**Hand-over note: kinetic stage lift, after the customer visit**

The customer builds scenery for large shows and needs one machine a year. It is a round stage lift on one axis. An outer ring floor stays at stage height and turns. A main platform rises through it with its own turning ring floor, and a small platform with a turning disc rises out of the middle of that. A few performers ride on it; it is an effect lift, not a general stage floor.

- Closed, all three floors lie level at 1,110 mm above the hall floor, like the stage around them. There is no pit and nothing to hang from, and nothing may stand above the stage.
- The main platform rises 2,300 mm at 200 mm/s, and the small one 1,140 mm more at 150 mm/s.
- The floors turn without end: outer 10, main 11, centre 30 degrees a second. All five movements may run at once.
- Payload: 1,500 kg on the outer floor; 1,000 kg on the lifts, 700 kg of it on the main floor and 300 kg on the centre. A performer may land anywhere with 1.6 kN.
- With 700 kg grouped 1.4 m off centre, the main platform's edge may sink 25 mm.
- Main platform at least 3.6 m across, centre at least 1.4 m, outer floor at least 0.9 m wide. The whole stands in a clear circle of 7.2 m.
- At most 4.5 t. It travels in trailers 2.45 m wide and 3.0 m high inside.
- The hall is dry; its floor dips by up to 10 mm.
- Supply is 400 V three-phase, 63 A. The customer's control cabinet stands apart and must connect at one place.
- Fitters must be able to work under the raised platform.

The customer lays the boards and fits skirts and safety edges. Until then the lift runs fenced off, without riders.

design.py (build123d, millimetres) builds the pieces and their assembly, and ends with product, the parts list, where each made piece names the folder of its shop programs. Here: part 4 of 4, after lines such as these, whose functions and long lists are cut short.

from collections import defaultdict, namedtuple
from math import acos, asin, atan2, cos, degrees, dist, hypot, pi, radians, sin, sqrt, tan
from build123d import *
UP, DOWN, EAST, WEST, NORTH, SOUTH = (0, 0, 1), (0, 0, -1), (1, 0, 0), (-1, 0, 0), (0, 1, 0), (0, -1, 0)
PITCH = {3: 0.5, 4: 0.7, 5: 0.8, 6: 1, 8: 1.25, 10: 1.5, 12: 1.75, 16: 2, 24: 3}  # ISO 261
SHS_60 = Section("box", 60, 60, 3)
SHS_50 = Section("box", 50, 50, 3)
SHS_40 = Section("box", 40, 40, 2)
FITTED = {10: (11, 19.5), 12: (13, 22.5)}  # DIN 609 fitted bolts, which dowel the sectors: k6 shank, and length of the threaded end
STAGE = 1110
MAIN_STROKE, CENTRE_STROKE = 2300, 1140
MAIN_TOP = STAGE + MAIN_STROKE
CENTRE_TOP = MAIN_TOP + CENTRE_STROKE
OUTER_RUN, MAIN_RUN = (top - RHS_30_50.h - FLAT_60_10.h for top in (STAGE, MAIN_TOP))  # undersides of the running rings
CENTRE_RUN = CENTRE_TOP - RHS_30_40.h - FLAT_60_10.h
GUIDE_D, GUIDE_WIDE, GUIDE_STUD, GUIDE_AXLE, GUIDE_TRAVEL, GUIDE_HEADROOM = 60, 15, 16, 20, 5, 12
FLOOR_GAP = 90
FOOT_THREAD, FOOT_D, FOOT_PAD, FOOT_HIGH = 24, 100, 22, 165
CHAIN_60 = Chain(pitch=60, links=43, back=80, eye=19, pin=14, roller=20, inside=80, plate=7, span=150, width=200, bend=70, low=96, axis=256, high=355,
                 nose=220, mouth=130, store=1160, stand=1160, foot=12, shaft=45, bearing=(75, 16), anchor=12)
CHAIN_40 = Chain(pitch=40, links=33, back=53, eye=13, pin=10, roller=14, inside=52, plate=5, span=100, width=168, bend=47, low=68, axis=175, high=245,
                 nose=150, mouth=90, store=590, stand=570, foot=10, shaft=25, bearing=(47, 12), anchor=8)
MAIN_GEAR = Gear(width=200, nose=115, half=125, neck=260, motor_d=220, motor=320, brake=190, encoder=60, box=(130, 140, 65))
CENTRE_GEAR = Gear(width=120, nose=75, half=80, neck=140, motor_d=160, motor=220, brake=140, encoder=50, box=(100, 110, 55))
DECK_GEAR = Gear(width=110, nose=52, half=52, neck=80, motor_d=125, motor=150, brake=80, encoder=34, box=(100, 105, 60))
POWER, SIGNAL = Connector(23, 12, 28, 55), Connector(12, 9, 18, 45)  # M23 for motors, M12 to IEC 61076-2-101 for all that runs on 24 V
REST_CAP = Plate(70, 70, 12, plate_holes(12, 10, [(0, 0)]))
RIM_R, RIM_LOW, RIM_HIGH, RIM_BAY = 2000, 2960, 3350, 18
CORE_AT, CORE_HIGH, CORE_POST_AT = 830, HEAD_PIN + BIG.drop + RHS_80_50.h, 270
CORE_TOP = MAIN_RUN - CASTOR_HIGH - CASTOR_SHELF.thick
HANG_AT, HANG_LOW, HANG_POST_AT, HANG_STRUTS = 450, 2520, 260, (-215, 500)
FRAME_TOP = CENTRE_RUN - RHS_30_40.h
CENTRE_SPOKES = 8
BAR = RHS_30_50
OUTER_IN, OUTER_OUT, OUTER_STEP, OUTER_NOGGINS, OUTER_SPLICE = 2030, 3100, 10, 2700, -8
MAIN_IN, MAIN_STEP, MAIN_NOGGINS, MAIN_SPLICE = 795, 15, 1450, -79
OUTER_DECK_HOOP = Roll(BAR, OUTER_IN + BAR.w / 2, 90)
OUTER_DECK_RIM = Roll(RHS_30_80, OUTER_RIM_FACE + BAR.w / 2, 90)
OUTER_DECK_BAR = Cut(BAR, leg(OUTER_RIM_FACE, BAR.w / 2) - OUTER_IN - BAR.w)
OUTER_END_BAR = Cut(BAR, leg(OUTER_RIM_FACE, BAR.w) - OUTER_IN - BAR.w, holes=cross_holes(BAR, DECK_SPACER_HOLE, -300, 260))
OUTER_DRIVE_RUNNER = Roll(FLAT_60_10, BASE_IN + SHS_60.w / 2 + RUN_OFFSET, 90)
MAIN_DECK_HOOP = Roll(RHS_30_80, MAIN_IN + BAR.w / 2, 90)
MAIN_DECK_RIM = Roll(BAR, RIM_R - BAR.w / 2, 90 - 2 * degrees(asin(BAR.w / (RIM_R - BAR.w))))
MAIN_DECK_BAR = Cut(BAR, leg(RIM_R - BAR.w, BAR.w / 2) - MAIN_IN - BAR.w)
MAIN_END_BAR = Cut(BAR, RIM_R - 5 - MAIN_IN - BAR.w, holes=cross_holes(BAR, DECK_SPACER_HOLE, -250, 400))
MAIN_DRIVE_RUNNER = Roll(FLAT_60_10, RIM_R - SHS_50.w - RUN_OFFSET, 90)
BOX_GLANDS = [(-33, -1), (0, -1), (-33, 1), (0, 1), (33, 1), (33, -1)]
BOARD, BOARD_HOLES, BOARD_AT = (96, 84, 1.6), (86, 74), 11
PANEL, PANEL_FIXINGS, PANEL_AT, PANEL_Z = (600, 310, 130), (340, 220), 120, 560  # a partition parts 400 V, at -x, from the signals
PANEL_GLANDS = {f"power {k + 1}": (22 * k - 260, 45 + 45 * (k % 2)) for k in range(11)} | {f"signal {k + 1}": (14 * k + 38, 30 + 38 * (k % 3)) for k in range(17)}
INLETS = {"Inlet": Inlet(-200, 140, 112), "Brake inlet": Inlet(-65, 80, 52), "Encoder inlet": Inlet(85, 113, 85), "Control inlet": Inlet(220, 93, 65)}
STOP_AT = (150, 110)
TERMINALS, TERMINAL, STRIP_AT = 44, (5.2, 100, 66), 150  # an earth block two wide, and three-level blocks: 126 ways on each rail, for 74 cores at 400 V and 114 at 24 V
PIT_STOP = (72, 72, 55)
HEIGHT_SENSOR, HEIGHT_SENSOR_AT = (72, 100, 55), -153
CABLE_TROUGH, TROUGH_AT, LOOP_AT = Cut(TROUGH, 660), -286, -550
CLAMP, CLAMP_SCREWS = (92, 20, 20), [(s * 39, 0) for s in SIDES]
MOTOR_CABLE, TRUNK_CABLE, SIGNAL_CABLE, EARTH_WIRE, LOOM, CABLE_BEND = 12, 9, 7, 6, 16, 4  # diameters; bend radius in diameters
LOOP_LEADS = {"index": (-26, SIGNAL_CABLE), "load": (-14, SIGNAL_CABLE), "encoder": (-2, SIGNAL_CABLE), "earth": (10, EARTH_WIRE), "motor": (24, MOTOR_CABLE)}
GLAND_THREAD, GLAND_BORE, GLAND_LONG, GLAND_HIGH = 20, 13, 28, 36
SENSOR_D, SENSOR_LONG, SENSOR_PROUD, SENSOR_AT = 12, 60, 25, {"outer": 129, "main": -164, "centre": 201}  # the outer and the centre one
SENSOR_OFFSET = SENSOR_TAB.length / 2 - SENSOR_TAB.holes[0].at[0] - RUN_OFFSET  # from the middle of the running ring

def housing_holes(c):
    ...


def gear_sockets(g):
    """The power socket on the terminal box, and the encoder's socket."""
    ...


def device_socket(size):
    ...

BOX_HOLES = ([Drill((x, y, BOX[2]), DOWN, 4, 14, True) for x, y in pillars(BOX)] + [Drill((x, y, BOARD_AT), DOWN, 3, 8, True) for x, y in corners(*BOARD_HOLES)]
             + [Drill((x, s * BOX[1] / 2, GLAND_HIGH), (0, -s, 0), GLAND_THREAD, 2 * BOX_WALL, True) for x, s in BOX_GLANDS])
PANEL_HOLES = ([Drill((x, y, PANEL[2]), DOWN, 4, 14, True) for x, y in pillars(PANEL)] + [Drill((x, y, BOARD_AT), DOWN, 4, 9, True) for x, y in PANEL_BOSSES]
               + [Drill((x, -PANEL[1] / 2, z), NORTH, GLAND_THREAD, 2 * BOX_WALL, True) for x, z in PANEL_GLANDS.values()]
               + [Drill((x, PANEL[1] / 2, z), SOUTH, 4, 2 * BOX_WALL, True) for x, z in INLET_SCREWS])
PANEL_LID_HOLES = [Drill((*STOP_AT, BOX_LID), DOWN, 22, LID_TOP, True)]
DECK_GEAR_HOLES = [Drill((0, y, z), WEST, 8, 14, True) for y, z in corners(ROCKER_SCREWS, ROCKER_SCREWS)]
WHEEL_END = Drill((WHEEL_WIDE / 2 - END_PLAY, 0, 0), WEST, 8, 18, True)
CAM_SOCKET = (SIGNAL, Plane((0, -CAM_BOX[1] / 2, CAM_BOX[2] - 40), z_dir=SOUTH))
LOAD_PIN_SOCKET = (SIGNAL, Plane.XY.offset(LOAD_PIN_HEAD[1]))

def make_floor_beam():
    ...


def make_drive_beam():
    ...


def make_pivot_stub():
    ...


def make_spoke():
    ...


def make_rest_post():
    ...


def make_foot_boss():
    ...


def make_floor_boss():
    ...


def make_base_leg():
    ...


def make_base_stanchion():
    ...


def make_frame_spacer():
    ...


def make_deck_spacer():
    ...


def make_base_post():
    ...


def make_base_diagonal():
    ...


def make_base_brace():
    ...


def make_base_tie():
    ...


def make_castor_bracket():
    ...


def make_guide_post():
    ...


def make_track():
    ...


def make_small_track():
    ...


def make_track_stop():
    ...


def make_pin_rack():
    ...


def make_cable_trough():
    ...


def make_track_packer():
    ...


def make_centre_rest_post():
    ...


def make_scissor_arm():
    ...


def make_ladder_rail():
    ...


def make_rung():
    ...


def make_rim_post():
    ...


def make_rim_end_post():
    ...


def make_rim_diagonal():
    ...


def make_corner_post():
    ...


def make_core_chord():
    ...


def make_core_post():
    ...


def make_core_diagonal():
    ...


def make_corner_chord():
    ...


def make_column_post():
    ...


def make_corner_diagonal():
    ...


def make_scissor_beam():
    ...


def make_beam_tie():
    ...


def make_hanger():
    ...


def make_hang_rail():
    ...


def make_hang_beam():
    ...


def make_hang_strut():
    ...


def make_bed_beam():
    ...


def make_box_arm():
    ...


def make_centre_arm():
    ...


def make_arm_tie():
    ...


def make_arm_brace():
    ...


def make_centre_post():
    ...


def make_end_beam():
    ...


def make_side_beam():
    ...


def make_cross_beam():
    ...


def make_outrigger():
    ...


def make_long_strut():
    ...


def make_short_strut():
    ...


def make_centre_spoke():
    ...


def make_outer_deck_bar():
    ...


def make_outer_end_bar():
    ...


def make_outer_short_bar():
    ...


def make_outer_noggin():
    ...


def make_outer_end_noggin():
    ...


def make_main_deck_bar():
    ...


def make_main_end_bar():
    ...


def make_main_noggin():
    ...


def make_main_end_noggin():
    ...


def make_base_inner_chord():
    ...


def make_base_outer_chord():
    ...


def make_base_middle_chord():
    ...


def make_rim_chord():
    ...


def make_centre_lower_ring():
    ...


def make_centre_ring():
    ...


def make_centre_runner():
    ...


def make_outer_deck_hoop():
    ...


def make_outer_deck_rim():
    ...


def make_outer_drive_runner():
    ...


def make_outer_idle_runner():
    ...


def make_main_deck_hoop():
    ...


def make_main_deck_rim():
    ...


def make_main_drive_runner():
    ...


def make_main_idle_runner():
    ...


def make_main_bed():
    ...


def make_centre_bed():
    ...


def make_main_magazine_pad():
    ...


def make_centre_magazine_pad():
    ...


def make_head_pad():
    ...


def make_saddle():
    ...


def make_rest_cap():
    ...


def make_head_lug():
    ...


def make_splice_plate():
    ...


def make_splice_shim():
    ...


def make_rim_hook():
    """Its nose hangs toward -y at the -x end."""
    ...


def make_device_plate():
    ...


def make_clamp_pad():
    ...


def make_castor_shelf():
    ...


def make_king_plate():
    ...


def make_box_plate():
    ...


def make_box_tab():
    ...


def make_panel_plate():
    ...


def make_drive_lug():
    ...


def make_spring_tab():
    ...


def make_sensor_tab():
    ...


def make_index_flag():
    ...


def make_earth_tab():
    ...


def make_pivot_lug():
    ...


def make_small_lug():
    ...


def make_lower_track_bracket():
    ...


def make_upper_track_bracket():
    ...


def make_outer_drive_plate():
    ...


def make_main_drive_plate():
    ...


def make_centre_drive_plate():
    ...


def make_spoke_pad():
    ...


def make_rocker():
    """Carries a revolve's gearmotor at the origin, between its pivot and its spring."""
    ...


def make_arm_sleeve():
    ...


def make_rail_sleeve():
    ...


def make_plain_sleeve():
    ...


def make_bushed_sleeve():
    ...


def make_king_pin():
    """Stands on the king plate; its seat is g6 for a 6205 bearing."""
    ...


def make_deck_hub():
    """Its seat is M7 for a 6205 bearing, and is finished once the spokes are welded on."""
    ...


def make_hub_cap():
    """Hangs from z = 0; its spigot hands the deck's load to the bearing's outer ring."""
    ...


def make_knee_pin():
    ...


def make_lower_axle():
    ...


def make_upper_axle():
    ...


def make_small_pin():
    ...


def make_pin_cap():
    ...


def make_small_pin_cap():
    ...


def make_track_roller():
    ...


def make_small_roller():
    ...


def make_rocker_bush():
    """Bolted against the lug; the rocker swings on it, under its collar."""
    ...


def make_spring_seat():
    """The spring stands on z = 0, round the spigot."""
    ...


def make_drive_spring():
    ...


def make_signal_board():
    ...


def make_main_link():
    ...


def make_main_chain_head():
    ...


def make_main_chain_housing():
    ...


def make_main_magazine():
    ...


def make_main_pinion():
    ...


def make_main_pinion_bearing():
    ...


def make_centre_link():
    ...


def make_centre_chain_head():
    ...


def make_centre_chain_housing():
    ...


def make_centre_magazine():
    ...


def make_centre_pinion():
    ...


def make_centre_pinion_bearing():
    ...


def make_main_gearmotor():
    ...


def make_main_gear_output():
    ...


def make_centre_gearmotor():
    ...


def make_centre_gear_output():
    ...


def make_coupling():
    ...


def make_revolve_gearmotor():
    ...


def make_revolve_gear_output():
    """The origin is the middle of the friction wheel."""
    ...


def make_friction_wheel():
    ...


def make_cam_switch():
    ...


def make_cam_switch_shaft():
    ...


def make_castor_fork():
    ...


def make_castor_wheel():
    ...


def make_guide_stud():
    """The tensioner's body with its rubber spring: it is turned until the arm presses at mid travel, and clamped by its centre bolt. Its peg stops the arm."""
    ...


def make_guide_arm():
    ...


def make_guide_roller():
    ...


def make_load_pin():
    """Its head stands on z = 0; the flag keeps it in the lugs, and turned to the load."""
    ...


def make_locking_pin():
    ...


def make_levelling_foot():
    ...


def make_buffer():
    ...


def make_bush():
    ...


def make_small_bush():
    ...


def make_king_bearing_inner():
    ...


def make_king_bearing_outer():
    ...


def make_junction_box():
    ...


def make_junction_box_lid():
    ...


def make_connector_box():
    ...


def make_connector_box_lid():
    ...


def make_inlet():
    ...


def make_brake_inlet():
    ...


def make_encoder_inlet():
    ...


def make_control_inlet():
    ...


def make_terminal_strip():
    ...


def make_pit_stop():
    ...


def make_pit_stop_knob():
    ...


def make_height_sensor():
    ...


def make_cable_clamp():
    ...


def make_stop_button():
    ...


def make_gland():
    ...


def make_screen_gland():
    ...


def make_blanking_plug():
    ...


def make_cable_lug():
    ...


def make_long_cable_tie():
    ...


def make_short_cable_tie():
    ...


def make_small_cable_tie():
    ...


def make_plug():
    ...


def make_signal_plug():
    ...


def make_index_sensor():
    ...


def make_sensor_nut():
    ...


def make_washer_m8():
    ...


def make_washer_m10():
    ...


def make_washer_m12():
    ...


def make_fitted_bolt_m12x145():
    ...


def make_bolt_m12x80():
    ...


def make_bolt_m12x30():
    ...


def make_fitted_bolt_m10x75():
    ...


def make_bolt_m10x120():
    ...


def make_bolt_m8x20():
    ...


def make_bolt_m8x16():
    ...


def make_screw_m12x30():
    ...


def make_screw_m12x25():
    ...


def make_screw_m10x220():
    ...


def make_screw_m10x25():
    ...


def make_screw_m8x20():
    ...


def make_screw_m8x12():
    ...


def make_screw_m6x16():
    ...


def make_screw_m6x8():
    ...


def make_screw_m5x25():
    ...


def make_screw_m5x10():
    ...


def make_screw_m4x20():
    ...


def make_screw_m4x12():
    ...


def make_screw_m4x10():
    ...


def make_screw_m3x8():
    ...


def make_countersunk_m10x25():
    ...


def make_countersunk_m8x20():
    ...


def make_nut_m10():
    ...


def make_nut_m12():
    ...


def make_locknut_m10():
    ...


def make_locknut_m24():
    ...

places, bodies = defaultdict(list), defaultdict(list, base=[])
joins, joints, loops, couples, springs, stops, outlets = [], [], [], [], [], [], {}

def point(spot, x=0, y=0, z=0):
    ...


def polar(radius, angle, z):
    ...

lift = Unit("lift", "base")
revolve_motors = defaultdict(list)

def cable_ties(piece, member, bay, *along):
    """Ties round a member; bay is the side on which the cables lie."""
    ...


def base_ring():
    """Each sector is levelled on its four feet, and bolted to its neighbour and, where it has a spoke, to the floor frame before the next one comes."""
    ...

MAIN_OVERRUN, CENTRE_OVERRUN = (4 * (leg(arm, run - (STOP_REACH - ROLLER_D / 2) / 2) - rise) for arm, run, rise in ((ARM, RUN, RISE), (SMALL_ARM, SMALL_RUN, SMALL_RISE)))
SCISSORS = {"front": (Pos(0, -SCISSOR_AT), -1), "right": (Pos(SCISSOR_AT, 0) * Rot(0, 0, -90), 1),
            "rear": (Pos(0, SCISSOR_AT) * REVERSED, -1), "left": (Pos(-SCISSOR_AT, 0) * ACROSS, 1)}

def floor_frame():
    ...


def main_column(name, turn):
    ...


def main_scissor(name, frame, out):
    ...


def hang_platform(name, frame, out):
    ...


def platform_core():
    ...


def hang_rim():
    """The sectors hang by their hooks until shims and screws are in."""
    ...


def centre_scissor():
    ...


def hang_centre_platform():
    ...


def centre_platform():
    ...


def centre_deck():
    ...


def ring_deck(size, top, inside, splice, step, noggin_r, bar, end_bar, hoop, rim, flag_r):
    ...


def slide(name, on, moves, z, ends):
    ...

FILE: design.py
def build():
    """From the floor up; gives the three columns."""
    slide("main lift", "base", "platform", RIM_LOW, {-MAIN_STROKE: ["Corner chord-1", "Buffer-1"], MAIN_OVERRUN: ["Track roller-1", "Track stop-1"]})
    slide("centre lift", "platform", "centre platform", FRAME_TOP, {-CENTRE_STROKE: ["Centre lower ring-1", "Buffer-5"], CENTRE_OVERRUN: ["Small roller-2", "Track stop-17"]})
    for deck, on, z in (("outer deck", "base", OUTER_RUN), ("main deck", "platform", MAIN_RUN), ("centre deck", "centre platform", CENTRE_RUN)):
        lift.hinge(deck, on, Pos(0, 0, z), lifts_off=deck != "centre deck")  # the ring decks lie on their castors by weight
    lift.take(floor_frame(), travel=1200)
    base_ring()
    for name, (frame, out) in SCISSORS.items():
        main_scissor(name, frame, out)
    columns = [main_column("right column", 0), main_column("left column", 180)]
    core, centre_column = platform_core()
    lift.take(core, travel=1000)
    for name, (frame, out) in SCISSORS.items():
        hang_platform(name, frame, out)
    for column in columns:
        column.pin_head(-1)
    hang_rim()
    centre_scissor()
    lift.take(centre_platform())
    hang_centre_platform()
    centre_column.pin_head(1)
    ring_deck("Outer", STAGE, OUTER_IN, OUTER_SPLICE, OUTER_STEP, OUTER_NOGGINS, OUTER_DECK_BAR, OUTER_END_BAR, OUTER_DECK_HOOP, OUTER_DECK_RIM,
              OUTER_DRIVE_RUNNER.radius + SENSOR_OFFSET)
    ring_deck("Main", MAIN_TOP, MAIN_IN, MAIN_SPLICE, MAIN_STEP, MAIN_NOGGINS, MAIN_DECK_BAR, MAIN_END_BAR, MAIN_DECK_HOOP, MAIN_DECK_RIM,
              MAIN_DRIVE_RUNNER.radius - SENSOR_OFFSET)
    centre_deck()
    for piece, member, bay, along in TIES:
        cable_ties(piece, member, bay, *along)
    return [*columns, centre_column]


def cue(columns, frames=64):
    steps = []
    for k in range(1, frames + 1):
        sunk, turned = (1 - cos(2 * pi * k / frames)) / 2, (1 - cos(pi * k / frames)) / 2
        move = {"main lift": round(-MAIN_STROKE * sunk), "centre lift": round(-CENTRE_STROKE * sunk),
                "outer deck": 90 * turned, "main deck": -180 * turned, "centre deck": 360 * turned}
        for column in columns:
            move |= column.pose(move[f"{column.size.lower()} lift"])
        steps.append({"move": move, "seconds": 0.1, "steady": True})
    return steps


CABLE_OFF = 8  # from a tube's face to the middle of the cables that are tied to it
TIES = [("Long cable tie", "Hang beam-3", DOWN, (-250, -350, 370)), ("Long cable tie", "Hang beam-4", DOWN, (-300, -370, 60, 230)),
        ("Long cable tie", "Hang rail-1", DOWN, (-720, -140)), ("Long cable tie", "Hang rail-1", UP, (-100,)), ("Long cable tie", "Hang rail-2", DOWN, (-400, 200, 700)),
        ("Long cable tie", "Hanger-1", SOUTH, (60,)), ("Long cable tie", "Hanger-4", NORTH, (60,)),
        ("Long cable tie", "Core chord-3", NORTH, (0, -600)), ("Long cable tie", "Core chord-4", WEST, (-600, 0, 600)),
        ("Short cable tie", "Beam tie-2", WEST, (80,)), ("Short cable tie", "Beam tie-6", EAST, (80,)), ("Short cable tie", "Beam tie-7", SOUTH, (80,)),
        ("Small cable tie", "Short strut-1", DOWN, (-20, 120))]


def cable(d, *runs):
    """Each run is (body, corners) and is tied to that body; between two runs the cable hangs free."""
    through = []
    for body, way in runs:
        way = [Vector(*p) for p in way]
        for k, (a, b) in enumerate(zip(way, way[1:])):
            along, first, last = (b - a).normalized(), k == 0, k == len(way) - 2
            bend = min(CABLE_BEND * d, (b - a).length / (1.05 if first or last else 2.05))
            for p in (a + along * bend * (not first), b - along * bend * (not last)):
                through.append([body, [round(v, 1) for v in p], [round(v, 4) for v in along]])
    return {"d": d, "finish": "#d6d6d8 plastic", "through": through}


def into(name, *way, lead=60):
    """The last run, straight into a plug or sensor."""
    body, spot = outlets[name]
    return body, [*way, point(spot, z=lead), point(spot)]


def gland(name, lead=60):
    """The runs from a board's terminal out through a junction box's gland."""
    body, spot = outlets[name]
    side = BOX_GLANDS[int(name[-1]) - 1][1]
    return (body, [point(spot, 0, y * side, z) for y, z in ((17, -38), (15, -36.5))]), (body, [point(spot, z=z) for z in (-6, lead)])


def loop(name, *way):
    """The runs of a lead to the centre platform: up beside the trough, down through its clamp, round the loop, up through the other clamp, and on its way."""
    (lane, d), (_, near, low), (_, far, high) = LOOP_LEADS[name], point(outlets["lower clamp"][1]), point(outlets["upper clamp"][1])
    x, bend, radius = LOOP_AT + lane, CABLE_BEND * d, (far - near) / 2
    riser, crest, leg_end = near - 2.1 * bend, low + CLAMP[1] / 2 + bend, low - 50
    bight = [(x, near + radius * (1 - cos(radians(a))), leg_end - radius * sin(radians(a))) for a in range(0, 181, 45)]
    fixed = [(x, riser, HANG_LOW - 3 * CABLE_OFF), (x, riser, crest), (x, near, crest), *bight, (x, far, leg_end + 5)]
    return fixed, ("centre platform", [(x, far, high - CLAMP[1] / 2), (x, far, way[0][2]), *way])


def wiring():
    floor, under, below, over = MOTOR_CABLE / 2 + 1, HANG_LOW - CABLE_OFF, HANG_LOW - 3 * CABLE_OFF, CORE_TOP + SHS_50.h / 2
    panel, core, arm = places["Connector box"][0], CORE_AT + SHS_60.w / 2 + CABLE_OFF, CORE_POST_AT + SHS_50.w / 2 + CABLE_OFF
    corner, tray, chord, rail = CORE_AT + 55, RIM_LOW + 80, RIM_LOW + SHS_60.h / 2, HANG_LOW + SHS_60.h + CABLE_OFF
    aloft, strut = FRAME_TOP - 82, [point(places["Short strut"][0], x, 0, -SHS_40.h / 2 - CABLE_OFF) for x in (150, -50)]

    def from_terminal(entry, *way):
        lane, height = PANEL_GLANDS[entry]
        terminal = [point(panel, lane, -3 * TERMINAL[1] / 8 - out, BOARD_AT + TERMINAL[2] / 2) for out in (0, 15)]
        return ("base", terminal), ("base", [point(panel, lane, 12 - PANEL[1] / 2, height), point(panel, lane, way[0][2] - PANEL_Z, height), *way])

    def from_panel(entry, turn_at, *way):
        return from_terminal(entry, point(polar(turn_at, PANEL_AT, floor), y=PANEL_GLANDS[entry][0]), *way)

    def on_base(d, entry, turn_at, name, *way, aside=0):
        x, y, z = into(name)[1][0]
        lead = [(x + aside, y, floor)] + [(x + aside, y, z)] * bool(aside)
        return cable(d, *from_panel(entry, turn_at, *into(name, *way, *lead)[1]))

    def hanging(d, entry, turn_at, on_floor, lean, way, *more):
        """Over the floor, and freely up to the platform; as that sinks, the cable lies down under it."""
        x, y = on_floor[-1]
        return cable(d, *from_panel(entry, turn_at, *[(u, v, floor) for u, v in on_floor], (x + lean, y + lean, FLOOR_GAP)), ("platform", way), *more)

    def to_board(name, *way):
        (body, inside), (_, out) = gland(name)
        return [*way, *[(*out[-1][:2], under)] * bool(way), *out[::-1]], (body, inside[::-1])

    def up_to(x, y):
        return (x - 4, y - 4, under - 110), (x, y, under)

    def power(d, k, y, way, *more):
        x = -180 - 16 * k
        return hanging(d, f"power {4 + k}", 450, [(x, y)], 12, [*up_to(x, y), (way[0][0], y, under), *way], *more)

    def signal(d, k, turn, way, *more):
        x, y = -165 - 10 * k, -498 - 8 * k
        return hanging(d, f"signal {8 + k}", 450, [(-275 - 12 * k, -80), (x, y)], 8, [*up_to(x, y), (turn, y, under), *way], *more)

    def branch(name, lead, way, *more):
        inside, (body, out) = gland(name, lead)
        return cable(SIGNAL_CABLE, inside, (body, out + way), *more)

    def to_rim(s, lane, rise):
        way = ((lane, 905, under), (lane, 905, 2630), (lane, core, 2740), (lane, core, chord + 30 + rise), (arm, corner + 20 - rise, over - 120 + rise), (arm, corner + 20 - rise, over + rise),
               (arm, 1550 + 5 * rise, over + rise))
        return [(s * x, s * y, z) for x, y, z in way]

    def to_left(x, rise):
        return (x, -corner - 10, tray + rise), (-corner - 6, -corner - 10, tray + rise), (-core, -700, chord + rise)

    def across(y, z):
        return (522, y, z), (522, y, under), (-365, y, under), (-410, y, below), (-500, y, below)

    def looped(name, before, target, *after, lead=60):
        fixed, moving = loop(name, *into(target, *after, lead=lead)[1])
        return [*before, *fixed], moving

    earth_way, earth_loop = looped("earth", [*into("onward earth")[1][::-1], (-505, 50, rail), (-468, 0, rail), (-468, -425, rail), (-500, -470, rail), (-500, -470, below)], "centre earth", (-480, -280, aloft), (-480, -288, aloft + 30))
    return [
        cable(EARTH_WIRE, *from_terminal("power 1", *into("base earth")[1])),
        on_base(MOTOR_CABLE, "power 2", 700, "right column motor", aside=-135),
        on_base(MOTOR_CABLE, "power 3", 550, "outer revolve 1 motor", (400, 130, floor), (1500, 130, floor)),
        power(MOTOR_CABLE, 0, -53, into("centre column motor", (330, -150, under), (330, -150, 2874), (330, -293, 2874))[1]),
        power(MOTOR_CABLE, 1, -15, *looped("motor", [(-465, -300, under), (-465, -410, below)], "centre revolve 1 motor", (-515, 92, aloft), (-515, 92, 4117))),
        power(MOTOR_CABLE, 2, -28, into("main revolve 1 motor", *to_rim(1, 472, 10), (arm, 1600, RIM_LOW))[1]),
        power(MOTOR_CABLE, 3, -41, into("main revolve 2 motor", (-450, -600, under), *to_rim(-1, 450, 10), (-560, -1690, over), (-470, -1730, 2640), (-380, -1730, 2640), lead=110)[1]),
        power(EARTH_WIRE, 4, -4, into("platform earth", (-520, 282, under))[1]),
        on_base(MOTOR_CABLE, "power 9", 650, "left column motor", aside=135),
        on_base(MOTOR_CABLE, "power 10", 2600, "outer revolve 2 motor"),
        on_base(MOTOR_CABLE, "power 11", 800, "outer revolve 3 motor", (-560, 300, floor), (-560, -1950, floor)),
        on_base(SIGNAL_CABLE, "signal 1", 1300, "right column limits"),
        on_base(SIGNAL_CABLE, "signal 2", 500, "right column encoder"),
        on_base(SIGNAL_CABLE, "signal 3", 300, "right pit stop"),
        on_base(SIGNAL_CABLE, "signal 4", 200, "outer revolve 1 encoder", (400, -60, floor), (1500, -60, floor)),
        hanging(SIGNAL_CABLE, "signal 5", 0, [(620, -750)], -6, into("centre column encoder", *up_to(522, -720), (465, -570, under), (465, -190, under), (400, -100, below), (209, -100, below), (209, -100, 2608))[1]),
        hanging(TRUNK_CABLE, "signal 6", -40, [(640, -725)], -4, *to_board("centre box 2")),
        hanging(TRUNK_CABLE, "signal 7", -80, [(600, -780)], -8, *to_board("centre box 1")),
        signal(SIGNAL_CABLE, 0, 432, into("main revolve 1 encoder", *to_rim(1, 432, -8), (40, 1700, over))[1]),
        signal(SIGNAL_CABLE, 1, -365, *looped("encoder", [(-410, -506, below), (-500, -506, below)], "centre revolve 1 encoder", (-552, -130, aloft), (-609, -130, aloft - 80), lead=50)),
        signal(TRUNK_CABLE, 2, -470, *to_board("deck box 6", (-470, -980, under))),
        signal(SIGNAL_CABLE, 3, -430, into("main revolve 2 encoder", *to_rim(-1, 430, -8), (-40, -1700, over))[1]),
        on_base(SIGNAL_CABLE, "signal 12", 500, "left pit stop"),
        on_base(SIGNAL_CABLE, "signal 13", 700, "left column encoder"),
        on_base(SIGNAL_CABLE, "signal 14", 1200, "left column limits", (-1145, 0, floor)),
        on_base(SIGNAL_CABLE, "signal 15", 2220, "outer index"),
        on_base(SIGNAL_CABLE, "signal 16", 2400, "outer revolve 2 encoder"),
        on_base(SIGNAL_CABLE, "signal 17", 760, "outer revolve 3 encoder", (-590, 300, floor), (-590, -2000, floor)),
        branch("centre box 3", 165, into("centre column limits", (-340, -783, 2870), (-340, -783, 2622))[1]),
        branch("centre box 4", 90, *looped("index", across(-534, 2795), "centre index", (-590, -226, aloft - 50))),
        branch("centre box 5", 60, *looped("load", across(-543, 2765), "centre column load", (-520, -510, aloft), (-490, -550, 4322), (-430, -620, 4325), *strut)),
        branch("deck box 1", 70, into("left column load", (-600, -1112, 2690), (-600, -1112, 2913), (-700, -935, 2913))[1]),
        branch("deck box 3", 168, into("main index", *to_left(-543, 18), (-core, -arm - 10, chord + 18), (-core, -arm, over), (-1600, -arm, over))[1]),
        branch("deck box 4", 156, into("height", *to_left(-510, 6), (-core, -arm, chord + 6), (-core - 8, -arm, over - 12), (-1600, -arm, over - 12), (-1760, -640, over - 90))[1]),
        branch("deck box 5", 144, into("right column load", *to_left(-477, -6), (-core, 700, chord - 6), (-corner - 12, CORE_AT, tray), (-CORE_AT, corner + 12, tray), (-700, core, chord),
                                       (300, core, chord), (450, core + 20, chord))[1]),
        cable(EARTH_WIRE, ("platform", earth_way), earth_loop),
        cable(SIGNAL_CABLE, ("base", [point(places["Stop button"][0], z=-40), *[point(panel, STOP_AT[0], y, PANEL[2] / 2) for y in (STOP_AT[1], TERMINAL[1] / 4)]])),
        *[cable(LOOM, ("base", [point(places[piece][0], z=-20), point(panel, size.at, TERMINAL[1] / 4, PANEL[2] / 2)])) for piece, size in INLETS.items()],
    ]


def tapped(holes):
    return [{"male": False, "d": h.d, "pitch": PITCH.get(h.d, 1.5), "from": h.at, "to": [a + h.depth * b for a, b in zip(h.at, h.along)]} for h in holes if h.tapped]


def stud(d, pitch, start, end):
    return {"male": True, "d": d, "pitch": pitch, "from": list(start), "to": list(end)}


def sockets(ports):
    return [stud(kind.thread, 1, face.origin, face.offset(kind.engaged).origin) for kind, face in ports]


def union_nut(kind):
    return [stud(kind.thread, 1, (0, 0, 0), (0, 0, kind.engaged)) | {"male": False}]


def bolt_end(d, length):
    return [stud(d, PITCH[d], (0, 0, FITTED[d][1] - length), (0, 0, -length))]


def made(name, material="mild steel S235", finish="#2b2b2d paint"):
    return {"folder": name.lower().replace(" ", "_"), "material": material, "finish": finish}


def bought(name, material, finish, grams, threads=()):
    return {"bought": name, "material": material, "finish": finish, "grams": grams, "threads": list(threads)}


MAIN_CHAIN = "rigid chain rack lift unit, 60 mm pitch, 20 kN, 2300 mm stroke, head with a spherical eye"
CENTRE_CHAIN = "rigid chain rack lift unit, 40 mm pitch, 7.5 kN, 1140 mm stroke, head with a spherical eye"
MAIN_MOTOR = "bevel gear motor 400 V 5.5 kW with thermal protector, i 43, 1500 Nm, hollow shaft 45, two 24 V brakes, multiturn absolute encoder"
CENTRE_MOTOR = "bevel gear motor 400 V 1.5 kW with thermal protector, i 38, 370 Nm, two 24 V brakes, multiturn absolute encoder"
REVOLVE_MOTOR = "bevel gear motor 400 V 0.25 kW with thermal protector, i 24, 38 Nm, 24 V brake, differential encoder"
CAM_SWITCH = "geared cam limit switch, 4 contacts, 24 V"
CASTOR = "fixed castor 80 x 50, cast polyurethane on an iron core with two sealed ball bearings, 450 kg"
SIDE_ROLLER = "rubber-sprung tensioner, arm 80, 900 N at mid travel, M16 bolt, with a polyurethane roller 60 x 15 on a sealed ball bearing"
PIT_SWITCH = "enclosed emergency stop switch, latching, two break contacts, 24 V, M12 socket"
SMALL_BOX, LARGE_BOX = "polycarbonate enclosure 130 x 130 x 75 with lid", "aluminium enclosure 600 x 310 x 145 with partition and lid"
MOTOR_BLUE, PALE, ORANGE = "#6f8794 paint", "#e4e4e0 plastic", "#e8913a plastic"
BOUGHT = {
    "Main link": bought(MAIN_CHAIN, "steel", "steel", 1400),
    "Main chain head": bought(MAIN_CHAIN, "steel", "steel", 2500),
    "Main chain housing": bought(MAIN_CHAIN, "steel", "black paint", 42000, tapped(housing_holes(CHAIN_60))),
    "Main magazine": bought(MAIN_CHAIN, "aluminium", "black paint", 14000),
    "Main pinion": bought(MAIN_CHAIN, "steel", "steel", 7500),
    "Main pinion bearing": bought(MAIN_CHAIN, "steel", "steel", 250),
    "Centre link": bought(CENTRE_CHAIN, "steel", "steel", 480),
    "Centre chain head": bought(CENTRE_CHAIN, "steel", "steel", 950),
    "Centre chain housing": bought(CENTRE_CHAIN, "steel", "black paint", 16000, tapped(housing_holes(CHAIN_40))),
    "Centre magazine": bought(CENTRE_CHAIN, "aluminium", "black paint", 5000),
    "Centre pinion": bought(CENTRE_CHAIN, "steel", "steel", 2000),
    "Centre pinion bearing": bought(CENTRE_CHAIN, "steel", "steel", 80),
    "Main gearmotor": bought(MAIN_MOTOR, "cast iron", MOTOR_BLUE, 112000, sockets(gear_sockets(MAIN_GEAR))),
    "Main gear output": bought(MAIN_MOTOR, "steel", "steel", 3000),
    "Centre gearmotor": bought(CENTRE_MOTOR, "cast iron", MOTOR_BLUE, 39000, sockets(gear_sockets(CENTRE_GEAR))),
    "Centre gear output": bought(CENTRE_MOTOR, "steel", "steel", 1400),
    "Revolve gearmotor": bought(REVOLVE_MOTOR, "aluminium", MOTOR_BLUE, 10000, sockets(gear_sockets(DECK_GEAR)) + tapped(DECK_GEAR_HOLES)),
    "Revolve gear output": bought(REVOLVE_MOTOR, "steel", "steel", 700, tapped([WHEEL_END])),
    "Coupling": bought("gear coupling, keyed bores 25, 400 Nm", "steel", "blackened steel", 2800),
    "Friction wheel": bought("drive wheel 125 x 40, polyurethane on a keyed hub 20", "polyurethane", "black plastic", 1500),
    "Cam switch": bought(CAM_SWITCH, "PA6-GF30", PALE, 700, sockets([CAM_SOCKET])),
    "Cam switch shaft": bought(CAM_SWITCH, "steel", "steel", 40),
    "Castor fork": bought(CASTOR, "steel", "zinc steel", 510),
    "Castor wheel": bought(CASTOR, "polyurethane", ORANGE, 850),
    "Guide stud": bought(SIDE_ROLLER, "steel", "zinc steel", 520, [stud(GUIDE_STUD, 2, (0, 0, 0), (0, 0, -20))]),
    "Guide arm": bought(SIDE_ROLLER, "steel", "zinc steel", 190),
    "Guide roller": bought(SIDE_ROLLER, "polyurethane", ORANGE, 110),
    "Levelling foot": bought("levelling foot 100, M24, 30 kN", "steel", "zinc steel", 1400, [stud(FOOT_THREAD, 3, (0, 0, FOOT_PAD + 14), (0, 0, FOOT_HIGH))]),
    "Buffer": bought("hard elastomer bearing pad 60 x 10 on a steel plate, M10, 25 kN", "rubber", "black rubber", 80, [stud(10, 1.5, (0, 0, 0), (0, 0, -REST_CAP.thick))]),
    "Bush": bought("flanged plain bush 30 x 34 x 26, PTFE-lined bronze", "bronze", "bronze", 50),
    "Small bush": bought("flanged plain bush 20 x 23 x 16.5, PTFE-lined bronze", "bronze", "bronze", 17),
    "King bearing inner": {"bought": "BEARING 6205"},
    "King bearing outer": {"bought": "BEARING 6205"},
    "Junction box": bought(SMALL_BOX, "PC", PALE, 230, tapped(BOX_HOLES)),
    "Junction box lid": bought(SMALL_BOX, "PC", PALE, 120),
    "Connector box": bought(LARGE_BOX, "aluminium", "grey paint", 5100, tapped(PANEL_HOLES)),
    "Connector box lid": bought(LARGE_BOX, "aluminium", "grey paint", 4000, tapped(PANEL_LID_HOLES)),
    "Inlet": bought("keyed heavy-duty connector, bulkhead 24 B, 46 poles and earth, 500 V 16 A", "aluminium", "grey paint", 350),
    "Brake inlet": bought("keyed heavy-duty connector, bulkhead 6 B, 24 poles, 10 A", "aluminium", "grey paint", 170),
    "Encoder inlet": bought("keyed heavy-duty connector, bulkhead 16 B, 72 poles, 10 A", "aluminium", "grey paint", 280),
    "Control inlet": bought("keyed heavy-duty connector, bulkhead 10 B, 42 poles, 10 A", "aluminium", "grey paint", 220),
    "Terminal strip": bought("42 three-level terminal blocks with earth feet and an earth block for 10 mm2 on a 35 mm rail, 500 V 20 A", "PA6", "grey plastic", 1100),

    "Pit stop": bought(PIT_SWITCH, "PC", "yellow plastic", 190, sockets([device_socket(PIT_STOP)])),
    "Pit stop knob": bought(PIT_SWITCH, "PA6", "red plastic", 30),
    "Height sensor": bought("laser distance sensor, 24 V, 4 to 20 mA, 6 m", "aluminium", "black paint", 420, sockets([device_socket(HEIGHT_SENSOR)])),
    "Load pin": bought("load measuring pin 20, 30 kN, with amplifier, 24 V, 4 to 20 mA", "stainless steel", "steel", 280, sockets([LOAD_PIN_SOCKET])),
    "Locking pin": bought("locking pin 16 x 90 with grip, quenched and tempered steel", "steel", "zinc steel", 280),
    "Cable clamp": bought("split strain relief clamp for five cables", "PA6", "black plastic", 35),
    "Stop button": bought("emergency stop switch 22 mm, two break contacts, 24 V", "PA6", "red plastic", 70, [stud(22, 1.5, (0, 0, 0), (0, 0, -12))]),
    "Gland": bought("cable gland M20 x 1.5", "PA6", PALE, 12, [stud(GLAND_THREAD, 1.5, (0, 0, 0), (0, 0, -8))]),
    "Screen gland": bought("EMC cable gland M20 x 1.5", "brass", "nickel", 45, [stud(GLAND_THREAD, 1.5, (0, 0, 0), (0, 0, -8))]),
    "Blanking plug": bought("blanking plug M20 x 1.5", "PA6", PALE, 4, [stud(GLAND_THREAD, 1.5, (0, 0, 0), (0, 0, -8))]),
    "Cable lug": bought("ring terminal for an earth wire, 10 mm2, M6", "copper", "nickel", 4),
    "Long cable tie": bought("cable tie 8 x 300", "PA6", "black plastic", 4),
    "Short cable tie": bought("cable tie 8 x 250", "PA6", "black plastic", 3),
    "Small cable tie": bought("cable tie 8 x 200", "PA6", "black plastic", 3),
    "Plug": bought("keyed M23 power plug, 630 V 28 A", "zinc", "nickel", 120, union_nut(POWER)),
    "Signal plug": bought("keyed screened M12 signal plug, 30 V 2 A", "zinc", "nickel", 30, union_nut(SIGNAL)),
    "Index sensor": bought("inductive sensor M12 with nut, 24 V, non-flush, 8 mm range", "brass", "nickel", 30, [stud(SENSOR_D, 1, (0, 0, 0), (0, 0, SENSOR_PROUD - SENSOR_LONG))]),
    "Sensor nut": {"bought": "ISO4035 M12x1"},
    "Washer M8": bought("large washer ISO 7093, 8", "steel", "zinc steel", 6),
    "Washer M10": bought("large washer ISO 7093, 10", "steel", "zinc steel", 12),
    "Washer M12": {"bought": "ISO7089 M12"},
    "Fitted bolt M12x145": bought("fitted bolt DIN 609 M12x145, 8.8", "steel", "zinc steel", 165, bolt_end(12, 145)),
    "Fitted bolt M10x75": bought("fitted bolt DIN 609 M10x75, 8.8", "steel", "zinc steel", 64, bolt_end(10, 75)),
    "Bolt M12x80": {"bought": "ISO4017 M12x80"},
    "Bolt M12x30": {"bought": "ISO4017 M12x30"},
    "Bolt M10x120": {"bought": "ISO4017 M10x120"},
    "Bolt M8x20": {"bought": "ISO4017 M8x20"},
    "Bolt M8x16": {"bought": "ISO4017 M8x16"},
    "Screw M12x30": {"bought": "ISO4762 M12x30"},
    "Screw M12x25": {"bought": "ISO4762 M12x25"},
    "Screw M10x220": {"bought": "ISO4762 M10x220"},
    "Screw M10x25": {"bought": "ISO4762 M10x25"},
    "Screw M8x20": {"bought": "ISO4762 M8x20"},
    "Screw M8x12": {"bought": "ISO4762 M8x12"},
    "Screw M6x16": {"bought": "ISO4762 M6x16"},
    "Screw M6x8": {"bought": "ISO4762 M6x8"},
    "Screw M5x25": {"bought": "ISO4762 M5x25"},
    "Screw M5x10": {"bought": "ISO4762 M5x10"},
    "Screw M4x20": {"bought": "ISO4762 M4x20"},
    "Screw M4x12": {"bought": "ISO4762 M4x12"},
    "Screw M4x10": {"bought": "ISO4762 M4x10"},
    "Screw M3x8": {"bought": "ISO4762 M3x8"},
    "Countersunk M10x25": {"bought": "ISO10642 M10x25", "finish": "blackened steel"},
    "Countersunk M8x20": {"bought": "ISO10642 M8x20", "finish": "blackened steel"},
    "Nut M10": {"bought": "ISO7040 M10"},
    "Nut M12": {"bought": "ISO7040 M12"},
    "Locknut M10": {"bought": "ISO4035 M10"},
    "Locknut M24": {"bought": "ISO4035 M24"},
}
GRADES = {
    "Main drive runner": ("steel S355",),
    "Knee pin": ("alloy steel 42CrMo4", "blackened steel"),
    "Lower axle": ("alloy steel 42CrMo4", "blackened steel"),
    "Upper axle": ("alloy steel 42CrMo4", "blackened steel"),
    "Small pin": ("alloy steel 42CrMo4", "blackened steel"),
    "Pin cap": ("steel C45", "blackened steel"),
    "Small pin cap": ("steel C45", "blackened steel"),
    "Hub cap": ("mild steel S235", "blackened steel"),
    "Splice shim": ("mild steel S235", "blackened steel"),
    "Spring seat": ("mild steel S235", "blackened steel"),
    "Track roller": ("steel C45", "blackened steel"),
    "Small roller": ("steel C45", "blackened steel"),
    "Rocker bush": ("phosphor bronze", "bronze"),
    "Drive spring": ("spring steel", "blackened steel"),
    "Signal board": ("FR4", "green plastic"),
}


def placed(name, piece):
    return [place * piece for place in places[name]]


if __name__ == "__main__":
    right_column, left_column, centre_column = columns = build()
    assembly = Compound(children=[
        *placed("Floor beam", make_floor_beam()),  # Floor beam
        *placed("Drive beam", make_drive_beam()),  # Drive beam
        *placed("Pivot stub", make_pivot_stub()),  # Pivot stub
        *placed("Spoke", make_spoke()),  # Spoke
        *placed("Rest post", make_rest_post()),  # Rest post
        *placed("Foot boss", make_foot_boss()),  # Foot boss
        *placed("Floor boss", make_floor_boss()),  # Floor boss
        *placed("Base leg", make_base_leg()),  # Base leg
        *placed("Base stanchion", make_base_stanchion()),  # Base stanchion
        *placed("Frame spacer", make_frame_spacer()),  # Frame spacer
        *placed("Deck spacer", make_deck_spacer()),  # Deck spacer
        *placed("Base post", make_base_post()),  # Base post
        *placed("Base diagonal", make_base_diagonal()),  # Base diagonal
        *placed("Base brace", make_base_brace()),  # Base brace
        *placed("Base tie", make_base_tie()),  # Base tie
        *placed("Castor bracket", make_castor_bracket()),  # Castor bracket
        *placed("Guide post", make_guide_post()),  # Guide post
        *placed("Track", make_track()),  # Track
        *placed("Small track", make_small_track()),  # Small track
        *placed("Track stop", make_track_stop()),  # Track stop
        *placed("Pin rack", make_pin_rack()),  # Pin rack
        *placed("Cable trough", make_cable_trough()),  # Cable trough
        *placed("Track packer", make_track_packer()),  # Track packer
        *placed("Centre rest post", make_centre_rest_post()),  # Centre rest post
        *placed("Scissor arm", make_scissor_arm()),  # Scissor arm
        *placed("Ladder rail", make_ladder_rail()),  # Ladder rail
        *placed("Rung", make_rung()),  # Rung
        *placed("Rim post", make_rim_post()),  # Rim post
        *placed("Rim end post", make_rim_end_post()),  # Rim end post
        *placed("Rim diagonal", make_rim_diagonal()),  # Rim diagonal
        *placed("Corner post", make_corner_post()),  # Corner post
        *placed("Core chord", make_core_chord()),  # Core chord
        *placed("Core post", make_core_post()),  # Core post
        *placed("Core diagonal", make_core_diagonal()),  # Core diagonal
        *placed("Corner chord", make_corner_chord()),  # Corner chord
        *placed("Column post", make_column_post()),  # Column post
        *placed("Corner diagonal", make_corner_diagonal()),  # Corner diagonal
        *placed("Scissor beam", make_scissor_beam()),  # Scissor beam
        *placed("Beam tie", make_beam_tie()),  # Beam tie
        *placed("Hanger", make_hanger()),  # Hanger
        *placed("Hang rail", make_hang_rail()),  # Hang rail
        *placed("Hang beam", make_hang_beam()),  # Hang beam
        *placed("Hang strut", make_hang_strut()),  # Hang strut
        *placed("Bed beam", make_bed_beam()),  # Bed beam
        *placed("Box arm", make_box_arm()),  # Box arm
        *placed("Centre arm", make_centre_arm()),  # Centre arm
        *placed("Arm tie", make_arm_tie()),  # Arm tie
        *placed("Arm brace", make_arm_brace()),  # Arm brace
        *placed("Centre post", make_centre_post()),  # Centre post
        *placed("End beam", make_end_beam()),  # End beam
        *placed("Side beam", make_side_beam()),  # Side beam
        *placed("Cross beam", make_cross_beam()),  # Cross beam
        *placed("Outrigger", make_outrigger()),  # Outrigger
        *placed("Long strut", make_long_strut()),  # Long strut
        *placed("Short strut", make_short_strut()),  # Short strut
        *placed("Centre spoke", make_centre_spoke()),  # Centre spoke
        *placed("Outer deck bar", make_outer_deck_bar()),  # Outer deck bar
        *placed("Outer end bar", make_outer_end_bar()),  # Outer end bar
        *placed("Outer short bar", make_outer_short_bar()),  # Outer short bar
        *placed("Outer noggin", make_outer_noggin()),  # Outer noggin
        *placed("Outer end noggin", make_outer_end_noggin()),  # Outer end noggin
        *placed("Main deck bar", make_main_deck_bar()),  # Main deck bar
        *placed("Main end bar", make_main_end_bar()),  # Main end bar
        *placed("Main noggin", make_main_noggin()),  # Main noggin
        *placed("Main end noggin", make_main_end_noggin()),  # Main end noggin
        *placed("Base inner chord", make_base_inner_chord()),  # Base inner chord
        *placed("Base outer chord", make_base_outer_chord()),  # Base outer chord
        *placed("Base middle chord", make_base_middle_chord()),  # Base middle chord
        *placed("Rim chord", make_rim_chord()),  # Rim chord
        *placed("Centre lower ring", make_centre_lower_ring()),  # Centre lower ring
        *placed("Centre ring", make_centre_ring()),  # Centre ring
        *placed("Centre runner", make_centre_runner()),  # Centre runner
        *placed("Outer deck hoop", make_outer_deck_hoop()),  # Outer deck hoop
        *placed("Outer deck rim", make_outer_deck_rim()),  # Outer deck rim
        *placed("Outer drive runner", make_outer_drive_runner()),  # Outer drive runner
        *placed("Outer idle runner", make_outer_idle_runner()),  # Outer idle runner
        *placed("Main deck hoop", make_main_deck_hoop()),  # Main deck hoop
        *placed("Main deck rim", make_main_deck_rim()),  # Main deck rim
        *placed("Main drive runner", make_main_drive_runner()),  # Main drive runner
        *placed("Main idle runner", make_main_idle_runner()),  # Main idle runner
        *placed("Main bed", make_main_bed()),  # Main bed
        *placed("Centre bed", make_centre_bed()),  # Centre bed
        *placed("Main magazine pad", make_main_magazine_pad()),  # Main magazine pad
        *placed("Centre magazine pad", make_centre_magazine_pad()),  # Centre magazine pad
        *placed("Head pad", make_head_pad()),  # Head pad
        *placed("Saddle", make_saddle()),  # Saddle
        *placed("Head lug", make_head_lug()),  # Head lug
        *placed("Rest cap", make_rest_cap()),  # Rest cap
        *placed("Splice plate", make_splice_plate()),  # Splice plate
        *placed("Splice shim", make_splice_shim()),  # Splice shim
        *placed("Rim hook", make_rim_hook()),  # Rim hook
        *placed("Device plate", make_device_plate()),  # Device plate
        *placed("Clamp pad", make_clamp_pad()),  # Clamp pad
        *placed("Castor shelf", make_castor_shelf()),  # Castor shelf
        *placed("King plate", make_king_plate()),  # King plate
        *placed("Box plate", make_box_plate()),  # Box plate
        *placed("Box tab", make_box_tab()),  # Box tab
        *placed("Panel plate", make_panel_plate()),  # Panel plate
        *placed("Drive lug", make_drive_lug()),  # Drive lug
        *placed("Spring tab", make_spring_tab()),  # Spring tab
        *placed("Sensor tab", make_sensor_tab()),  # Sensor tab
        *placed("Index flag", make_index_flag()),  # Index flag
        *placed("Earth tab", make_earth_tab()),  # Earth tab
        *placed("Pivot lug", make_pivot_lug()),  # Pivot lug
        *placed("Small lug", make_small_lug()),  # Small lug
        *placed("Lower track bracket", make_lower_track_bracket()),  # Lower track bracket
        *placed("Upper track bracket", make_upper_track_bracket()),  # Upper track bracket
        *placed("Outer drive plate", make_outer_drive_plate()),  # Outer drive plate
        *placed("Main drive plate", make_main_drive_plate()),  # Main drive plate
        *placed("Centre drive plate", make_centre_drive_plate()),  # Centre drive plate
        *placed("Spoke pad", make_spoke_pad()),  # Spoke pad
        *placed("Rocker", make_rocker()),  # Rocker
        *placed("Arm sleeve", make_arm_sleeve()),  # Arm sleeve
        *placed("Rail sleeve", make_rail_sleeve()),  # Rail sleeve
        *placed("Plain sleeve", make_plain_sleeve()),  # Plain sleeve
        *placed("Bushed sleeve", make_bushed_sleeve()),  # Bushed sleeve
        *placed("King pin", make_king_pin()),  # King pin
        *placed("Deck hub", make_deck_hub()),  # Deck hub
        *placed("Hub cap", make_hub_cap()),  # Hub cap
        *placed("Knee pin", make_knee_pin()),  # Knee pin
        *placed("Lower axle", make_lower_axle()),  # Lower axle
        *placed("Upper axle", make_upper_axle()),  # Upper axle
        *placed("Small pin", make_small_pin()),  # Small pin
        *placed("Pin cap", make_pin_cap()),  # Pin cap
        *placed("Small pin cap", make_small_pin_cap()),  # Small pin cap
        *placed("Track roller", make_track_roller()),  # Track roller
        *placed("Small roller", make_small_roller()),  # Small roller
        *placed("Rocker bush", make_rocker_bush()),  # Rocker bush
        *placed("Spring seat", make_spring_seat()),  # Spring seat
        *placed("Drive spring", make_drive_spring()),  # Drive spring
        *placed("Signal board", make_signal_board()),  # Signal board
        *placed("Main link", make_main_link()),  # Main link
        *placed("Main chain head", make_main_chain_head()),  # Main chain head
        *placed("Main chain housing", make_main_chain_housing()),  # Main chain housing
        *placed("Main magazine", make_main_magazine()),  # Main magazine
        *placed("Main pinion", make_main_pinion()),  # Main pinion
        *placed("Main pinion bearing", make_main_pinion_bearing()),  # Main pinion bearing
        *placed("Centre link", make_centre_link()),  # Centre link
        *placed("Centre chain head", make_centre_chain_head()),  # Centre chain head
        *placed("Centre chain housing", make_centre_chain_housing()),  # Centre chain housing
        *placed("Centre magazine", make_centre_magazine()),  # Centre magazine
        *placed("Centre pinion", make_centre_pinion()),  # Centre pinion
        *placed("Centre pinion bearing", make_centre_pinion_bearing()),  # Centre pinion bearing
        *placed("Main gearmotor", make_main_gearmotor()),  # Main gearmotor
        *placed("Main gear output", make_main_gear_output()),  # Main gear output
        *placed("Centre gearmotor", make_centre_gearmotor()),  # Centre gearmotor
        *placed("Centre gear output", make_centre_gear_output()),  # Centre gear output
        *placed("Coupling", make_coupling()),  # Coupling
        *placed("Revolve gearmotor", make_revolve_gearmotor()),  # Revolve gearmotor
        *placed("Revolve gear output", make_revolve_gear_output()),  # Revolve gear output
        *placed("Friction wheel", make_friction_wheel()),  # Friction wheel
        *placed("Cam switch", make_cam_switch()),  # Cam switch
        *placed("Cam switch shaft", make_cam_switch_shaft()),  # Cam switch shaft
        *placed("Castor fork", make_castor_fork()),  # Castor fork
        *placed("Castor wheel", make_castor_wheel()),  # Castor wheel
        *placed("Guide stud", make_guide_stud()),  # Guide stud
        *placed("Guide arm", make_guide_arm()),  # Guide arm
        *placed("Guide roller", make_guide_roller()),  # Guide roller
        *placed("Load pin", make_load_pin()),  # Load pin
        *placed("Locking pin", make_locking_pin()),  # Locking pin
        *placed("Levelling foot", make_levelling_foot()),  # Levelling foot
        *placed("Buffer", make_buffer()),  # Buffer
        *placed("Bush", make_bush()),  # Bush
        *placed("Small bush", make_small_bush()),  # Small bush
        *placed("King bearing inner", make_king_bearing_inner()),  # King bearing inner
        *placed("King bearing outer", make_king_bearing_outer()),  # King bearing outer
        *placed("Junction box", make_junction_box()),  # Junction box
        *placed("Junction box lid", make_junction_box_lid()),  # Junction box lid
        *placed("Connector box", make_connector_box()),  # Connector box
        *placed("Connector box lid", make_connector_box_lid()),  # Connector box lid
        *placed("Inlet", make_inlet()),  # Inlet
        *placed("Brake inlet", make_brake_inlet()),  # Brake inlet
        *placed("Encoder inlet", make_encoder_inlet()),  # Encoder inlet
        *placed("Control inlet", make_control_inlet()),  # Control inlet
        *placed("Terminal strip", make_terminal_strip()),  # Terminal strip
        *placed("Stop button", make_stop_button()),  # Stop button
        *placed("Pit stop", make_pit_stop()),  # Pit stop
        *placed("Pit stop knob", make_pit_stop_knob()),  # Pit stop knob
        *placed("Height sensor", make_height_sensor()),  # Height sensor
        *placed("Cable clamp", make_cable_clamp()),  # Cable clamp
        *placed("Gland", make_gland()),  # Gland
        *placed("Screen gland", make_screen_gland()),  # Screen gland
        *placed("Blanking plug", make_blanking_plug()),  # Blanking plug
        *placed("Cable lug", make_cable_lug()),  # Cable lug
        *placed("Long cable tie", make_long_cable_tie()),  # Long cable tie
        *placed("Short cable tie", make_short_cable_tie()),  # Short cable tie
        *placed("Small cable tie", make_small_cable_tie()),  # Small cable tie
        *placed("Plug", make_plug()),  # Plug
        *placed("Signal plug", make_signal_plug()),  # Signal plug
        *placed("Index sensor", make_index_sensor()),  # Index sensor
        *placed("Sensor nut", make_sensor_nut()),  # Sensor nut
        *placed("Washer M8", make_washer_m8()),  # Washer M8
        *placed("Washer M10", make_washer_m10()),  # Washer M10
        *placed("Washer M12", make_washer_m12()),  # Washer M12
        *placed("Fitted bolt M12x145", make_fitted_bolt_m12x145()),  # Fitted bolt M12x145
        *placed("Bolt M12x80", make_bolt_m12x80()),  # Bolt M12x80
        *placed("Bolt M12x30", make_bolt_m12x30()),  # Bolt M12x30
        *placed("Fitted bolt M10x75", make_fitted_bolt_m10x75()),  # Fitted bolt M10x75
        *placed("Bolt M10x120", make_bolt_m10x120()),  # Bolt M10x120
        *placed("Bolt M8x20", make_bolt_m8x20()),  # Bolt M8x20
        *placed("Bolt M8x16", make_bolt_m8x16()),  # Bolt M8x16
        *placed("Screw M12x30", make_screw_m12x30()),  # Screw M12x30
        *placed("Screw M12x25", make_screw_m12x25()),  # Screw M12x25
        *placed("Screw M10x220", make_screw_m10x220()),  # Screw M10x220
        *placed("Screw M10x25", make_screw_m10x25()),  # Screw M10x25
        *placed("Screw M8x20", make_screw_m8x20()),  # Screw M8x20
        *placed("Screw M8x12", make_screw_m8x12()),  # Screw M8x12
        *placed("Screw M6x16", make_screw_m6x16()),  # Screw M6x16
        *placed("Screw M6x8", make_screw_m6x8()),  # Screw M6x8
        *placed("Screw M5x25", make_screw_m5x25()),  # Screw M5x25
        *placed("Screw M5x10", make_screw_m5x10()),  # Screw M5x10
        *placed("Screw M4x20", make_screw_m4x20()),  # Screw M4x20
        *placed("Screw M4x12", make_screw_m4x12()),  # Screw M4x12
        *placed("Screw M4x10", make_screw_m4x10()),  # Screw M4x10
        *placed("Screw M3x8", make_screw_m3x8()),  # Screw M3x8
        *placed("Countersunk M10x25", make_countersunk_m10x25()),  # Countersunk M10x25
        *placed("Countersunk M8x20", make_countersunk_m8x20()),  # Countersunk M8x20
        *placed("Nut M10", make_nut_m10()),  # Nut M10
        *placed("Nut M12", make_nut_m12()),  # Nut M12
        *placed("Locknut M10", make_locknut_m10()),  # Locknut M10
        *placed("Locknut M24", make_locknut_m24()),  # Locknut M24
    ])

    product = {
        "name": "Kinetic stage lift with two lifts and three revolves",
        "yearly": 1,
        "pieces": {name: BOUGHT.get(name) or made(name, *GRADES.get(name, ())) for name in places},
        "bodies": bodies,
        "joins": joins,
        "joints": joints,
        "loops": loops,
        "couples": couples,
        "springs": springs,
        "stops": stops,
        # Lifts: gear torque over pinion radius, at an efficiency of 0.8, held to the chains' rating. Revolves: the grip of their wheels at a friction of 0.45, in the weaker direction.
        "drives": [
            {"joint": "main lift", "by": right_column.motor, "rated": 40000, "peak": 40000, "speed": 200, "brake": True},
            {"joint": "centre lift", "by": centre_column.motor, "rated": 7500, "peak": 7500, "speed": 150, "brake": True},
            {"joint": "outer deck", "by": revolve_motors["outer"][0], "rated": 1700, "peak": 1700, "speed": 10, "brake": True},
            {"joint": "main deck", "by": revolve_motors["main"][0], "rated": 1500, "peak": 1500, "speed": 11, "brake": True},
            {"joint": "centre deck", "by": revolve_motors["centre"][0], "rated": 190, "peak": 190, "speed": 30, "brake": True},
        ],
        "tools": [{"on": "Deck hub-1", "at": [0, 0, CENTRE_TOP], "payload_kg": 300},
                  {"on": "Main noggin-1", "at": point(places["Main noggin"][0], z=BAR.h / 2), "payload_kg": 700},
                  {"on": "Outer noggin-1", "at": point(places["Outer noggin"][0], z=BAR.h / 2), "payload_kg": 1500}],
        "carries": [{"on": [f"Centre spoke-{k + 1}" for k in range(CENTRE_SPOKES)], "newtons": 3000},
                    {"on": [f"Main deck bar-{k + 1}" for k in range(len(places["Main deck bar"]))], "newtons": 7000},
                    {"on": [f"Outer deck bar-{k + 1}" for k in range(len(places["Outer deck bar"]))], "newtons": 15000}],
        # Supply: the cabinet with its isolator, nine inverters, braking resistors, controller and safety relay stands apart, and plugs into the connector box.
        #   400 V three-phase, 63 A, by the 24 B inlet and loom 38; a breaker, an inverter and a screened cable (4G1.5 + 2 x 2 x 0.75, 16 A) with an M23 plug to each motor:
        #     right and left column, 11 A, 14 A peak each: cables 2 and 9; centre column, 3.4 A, 4.5 A peak: cable 4;
        #     revolves, 0.8 A, 1.2 A peak each: outer by cables 3, 10 and 11, main by 6 and 7, centre by 5.
        #   Earth: a core in each motor cable, and wires of 10 mm2 to the base (1), the main platform (8) and the centre platform (36); the rails earth the box, its glands the screens.
        #   24 V, 20 A for the twelve brakes, which draw 16 A, by the 6 B inlet and loom 39: a fuse and a contactor for each, and a pair in its motor's cable;
        #     a lift's two brakes take both pairs. The thermal protectors reach their inverters by the 16 B inlet: a revolve's by the other pair of its motor's cable,
        #     a lift's by the fourth pair of its encoder's cable, whose M12 plug has eight poles.
        #   Encoders, by the 16 B inlet and loom 40: each has a screened cable of twisted pairs to itself, with its inverter's 24 V and 0 V and differential signals:
        #     columns by cables 13, 24 and 16; outer revolve by 15, 27 and 28, main by 19 and 22, centre by 20. The main lift stops if its two absolute counts differ by 3 mm.
        #   24 V, 2 A for sensors, fused again for each on the boards, by the 10 B inlet and loom 41 to relay and controller:
        #     main cam switches by cables 12 and 25, outer index by 26;
        #     trunks 17 (sensors) and 18 (final limits, safety edge) to the centre box's board: cam switch by 29, centre index by 30, load pin by 31;
        #     trunk 21 to the deck box's board: load pins by 32 and 35, main index by 33, height sensor by 34.
        #   Volt-free, in both channels of the safety relay: the stop button (37), the pit stops (14 and 23), the final limits, and at the cabinet the desk's stop button,
        #     the enabling switch and the fence's gate switch. Each takes the torque off all inverters and drops all brakes.
        #   Each junction box has an entry, terminals and a trunk pair to the relay for the safety edge that comes with its platform's skirt.
        "cables": wiring(),
        "order": lift.steps,
        "show": cue(columns),
        "spec": {"grams": 4000000},  # as the pieces add up
    }
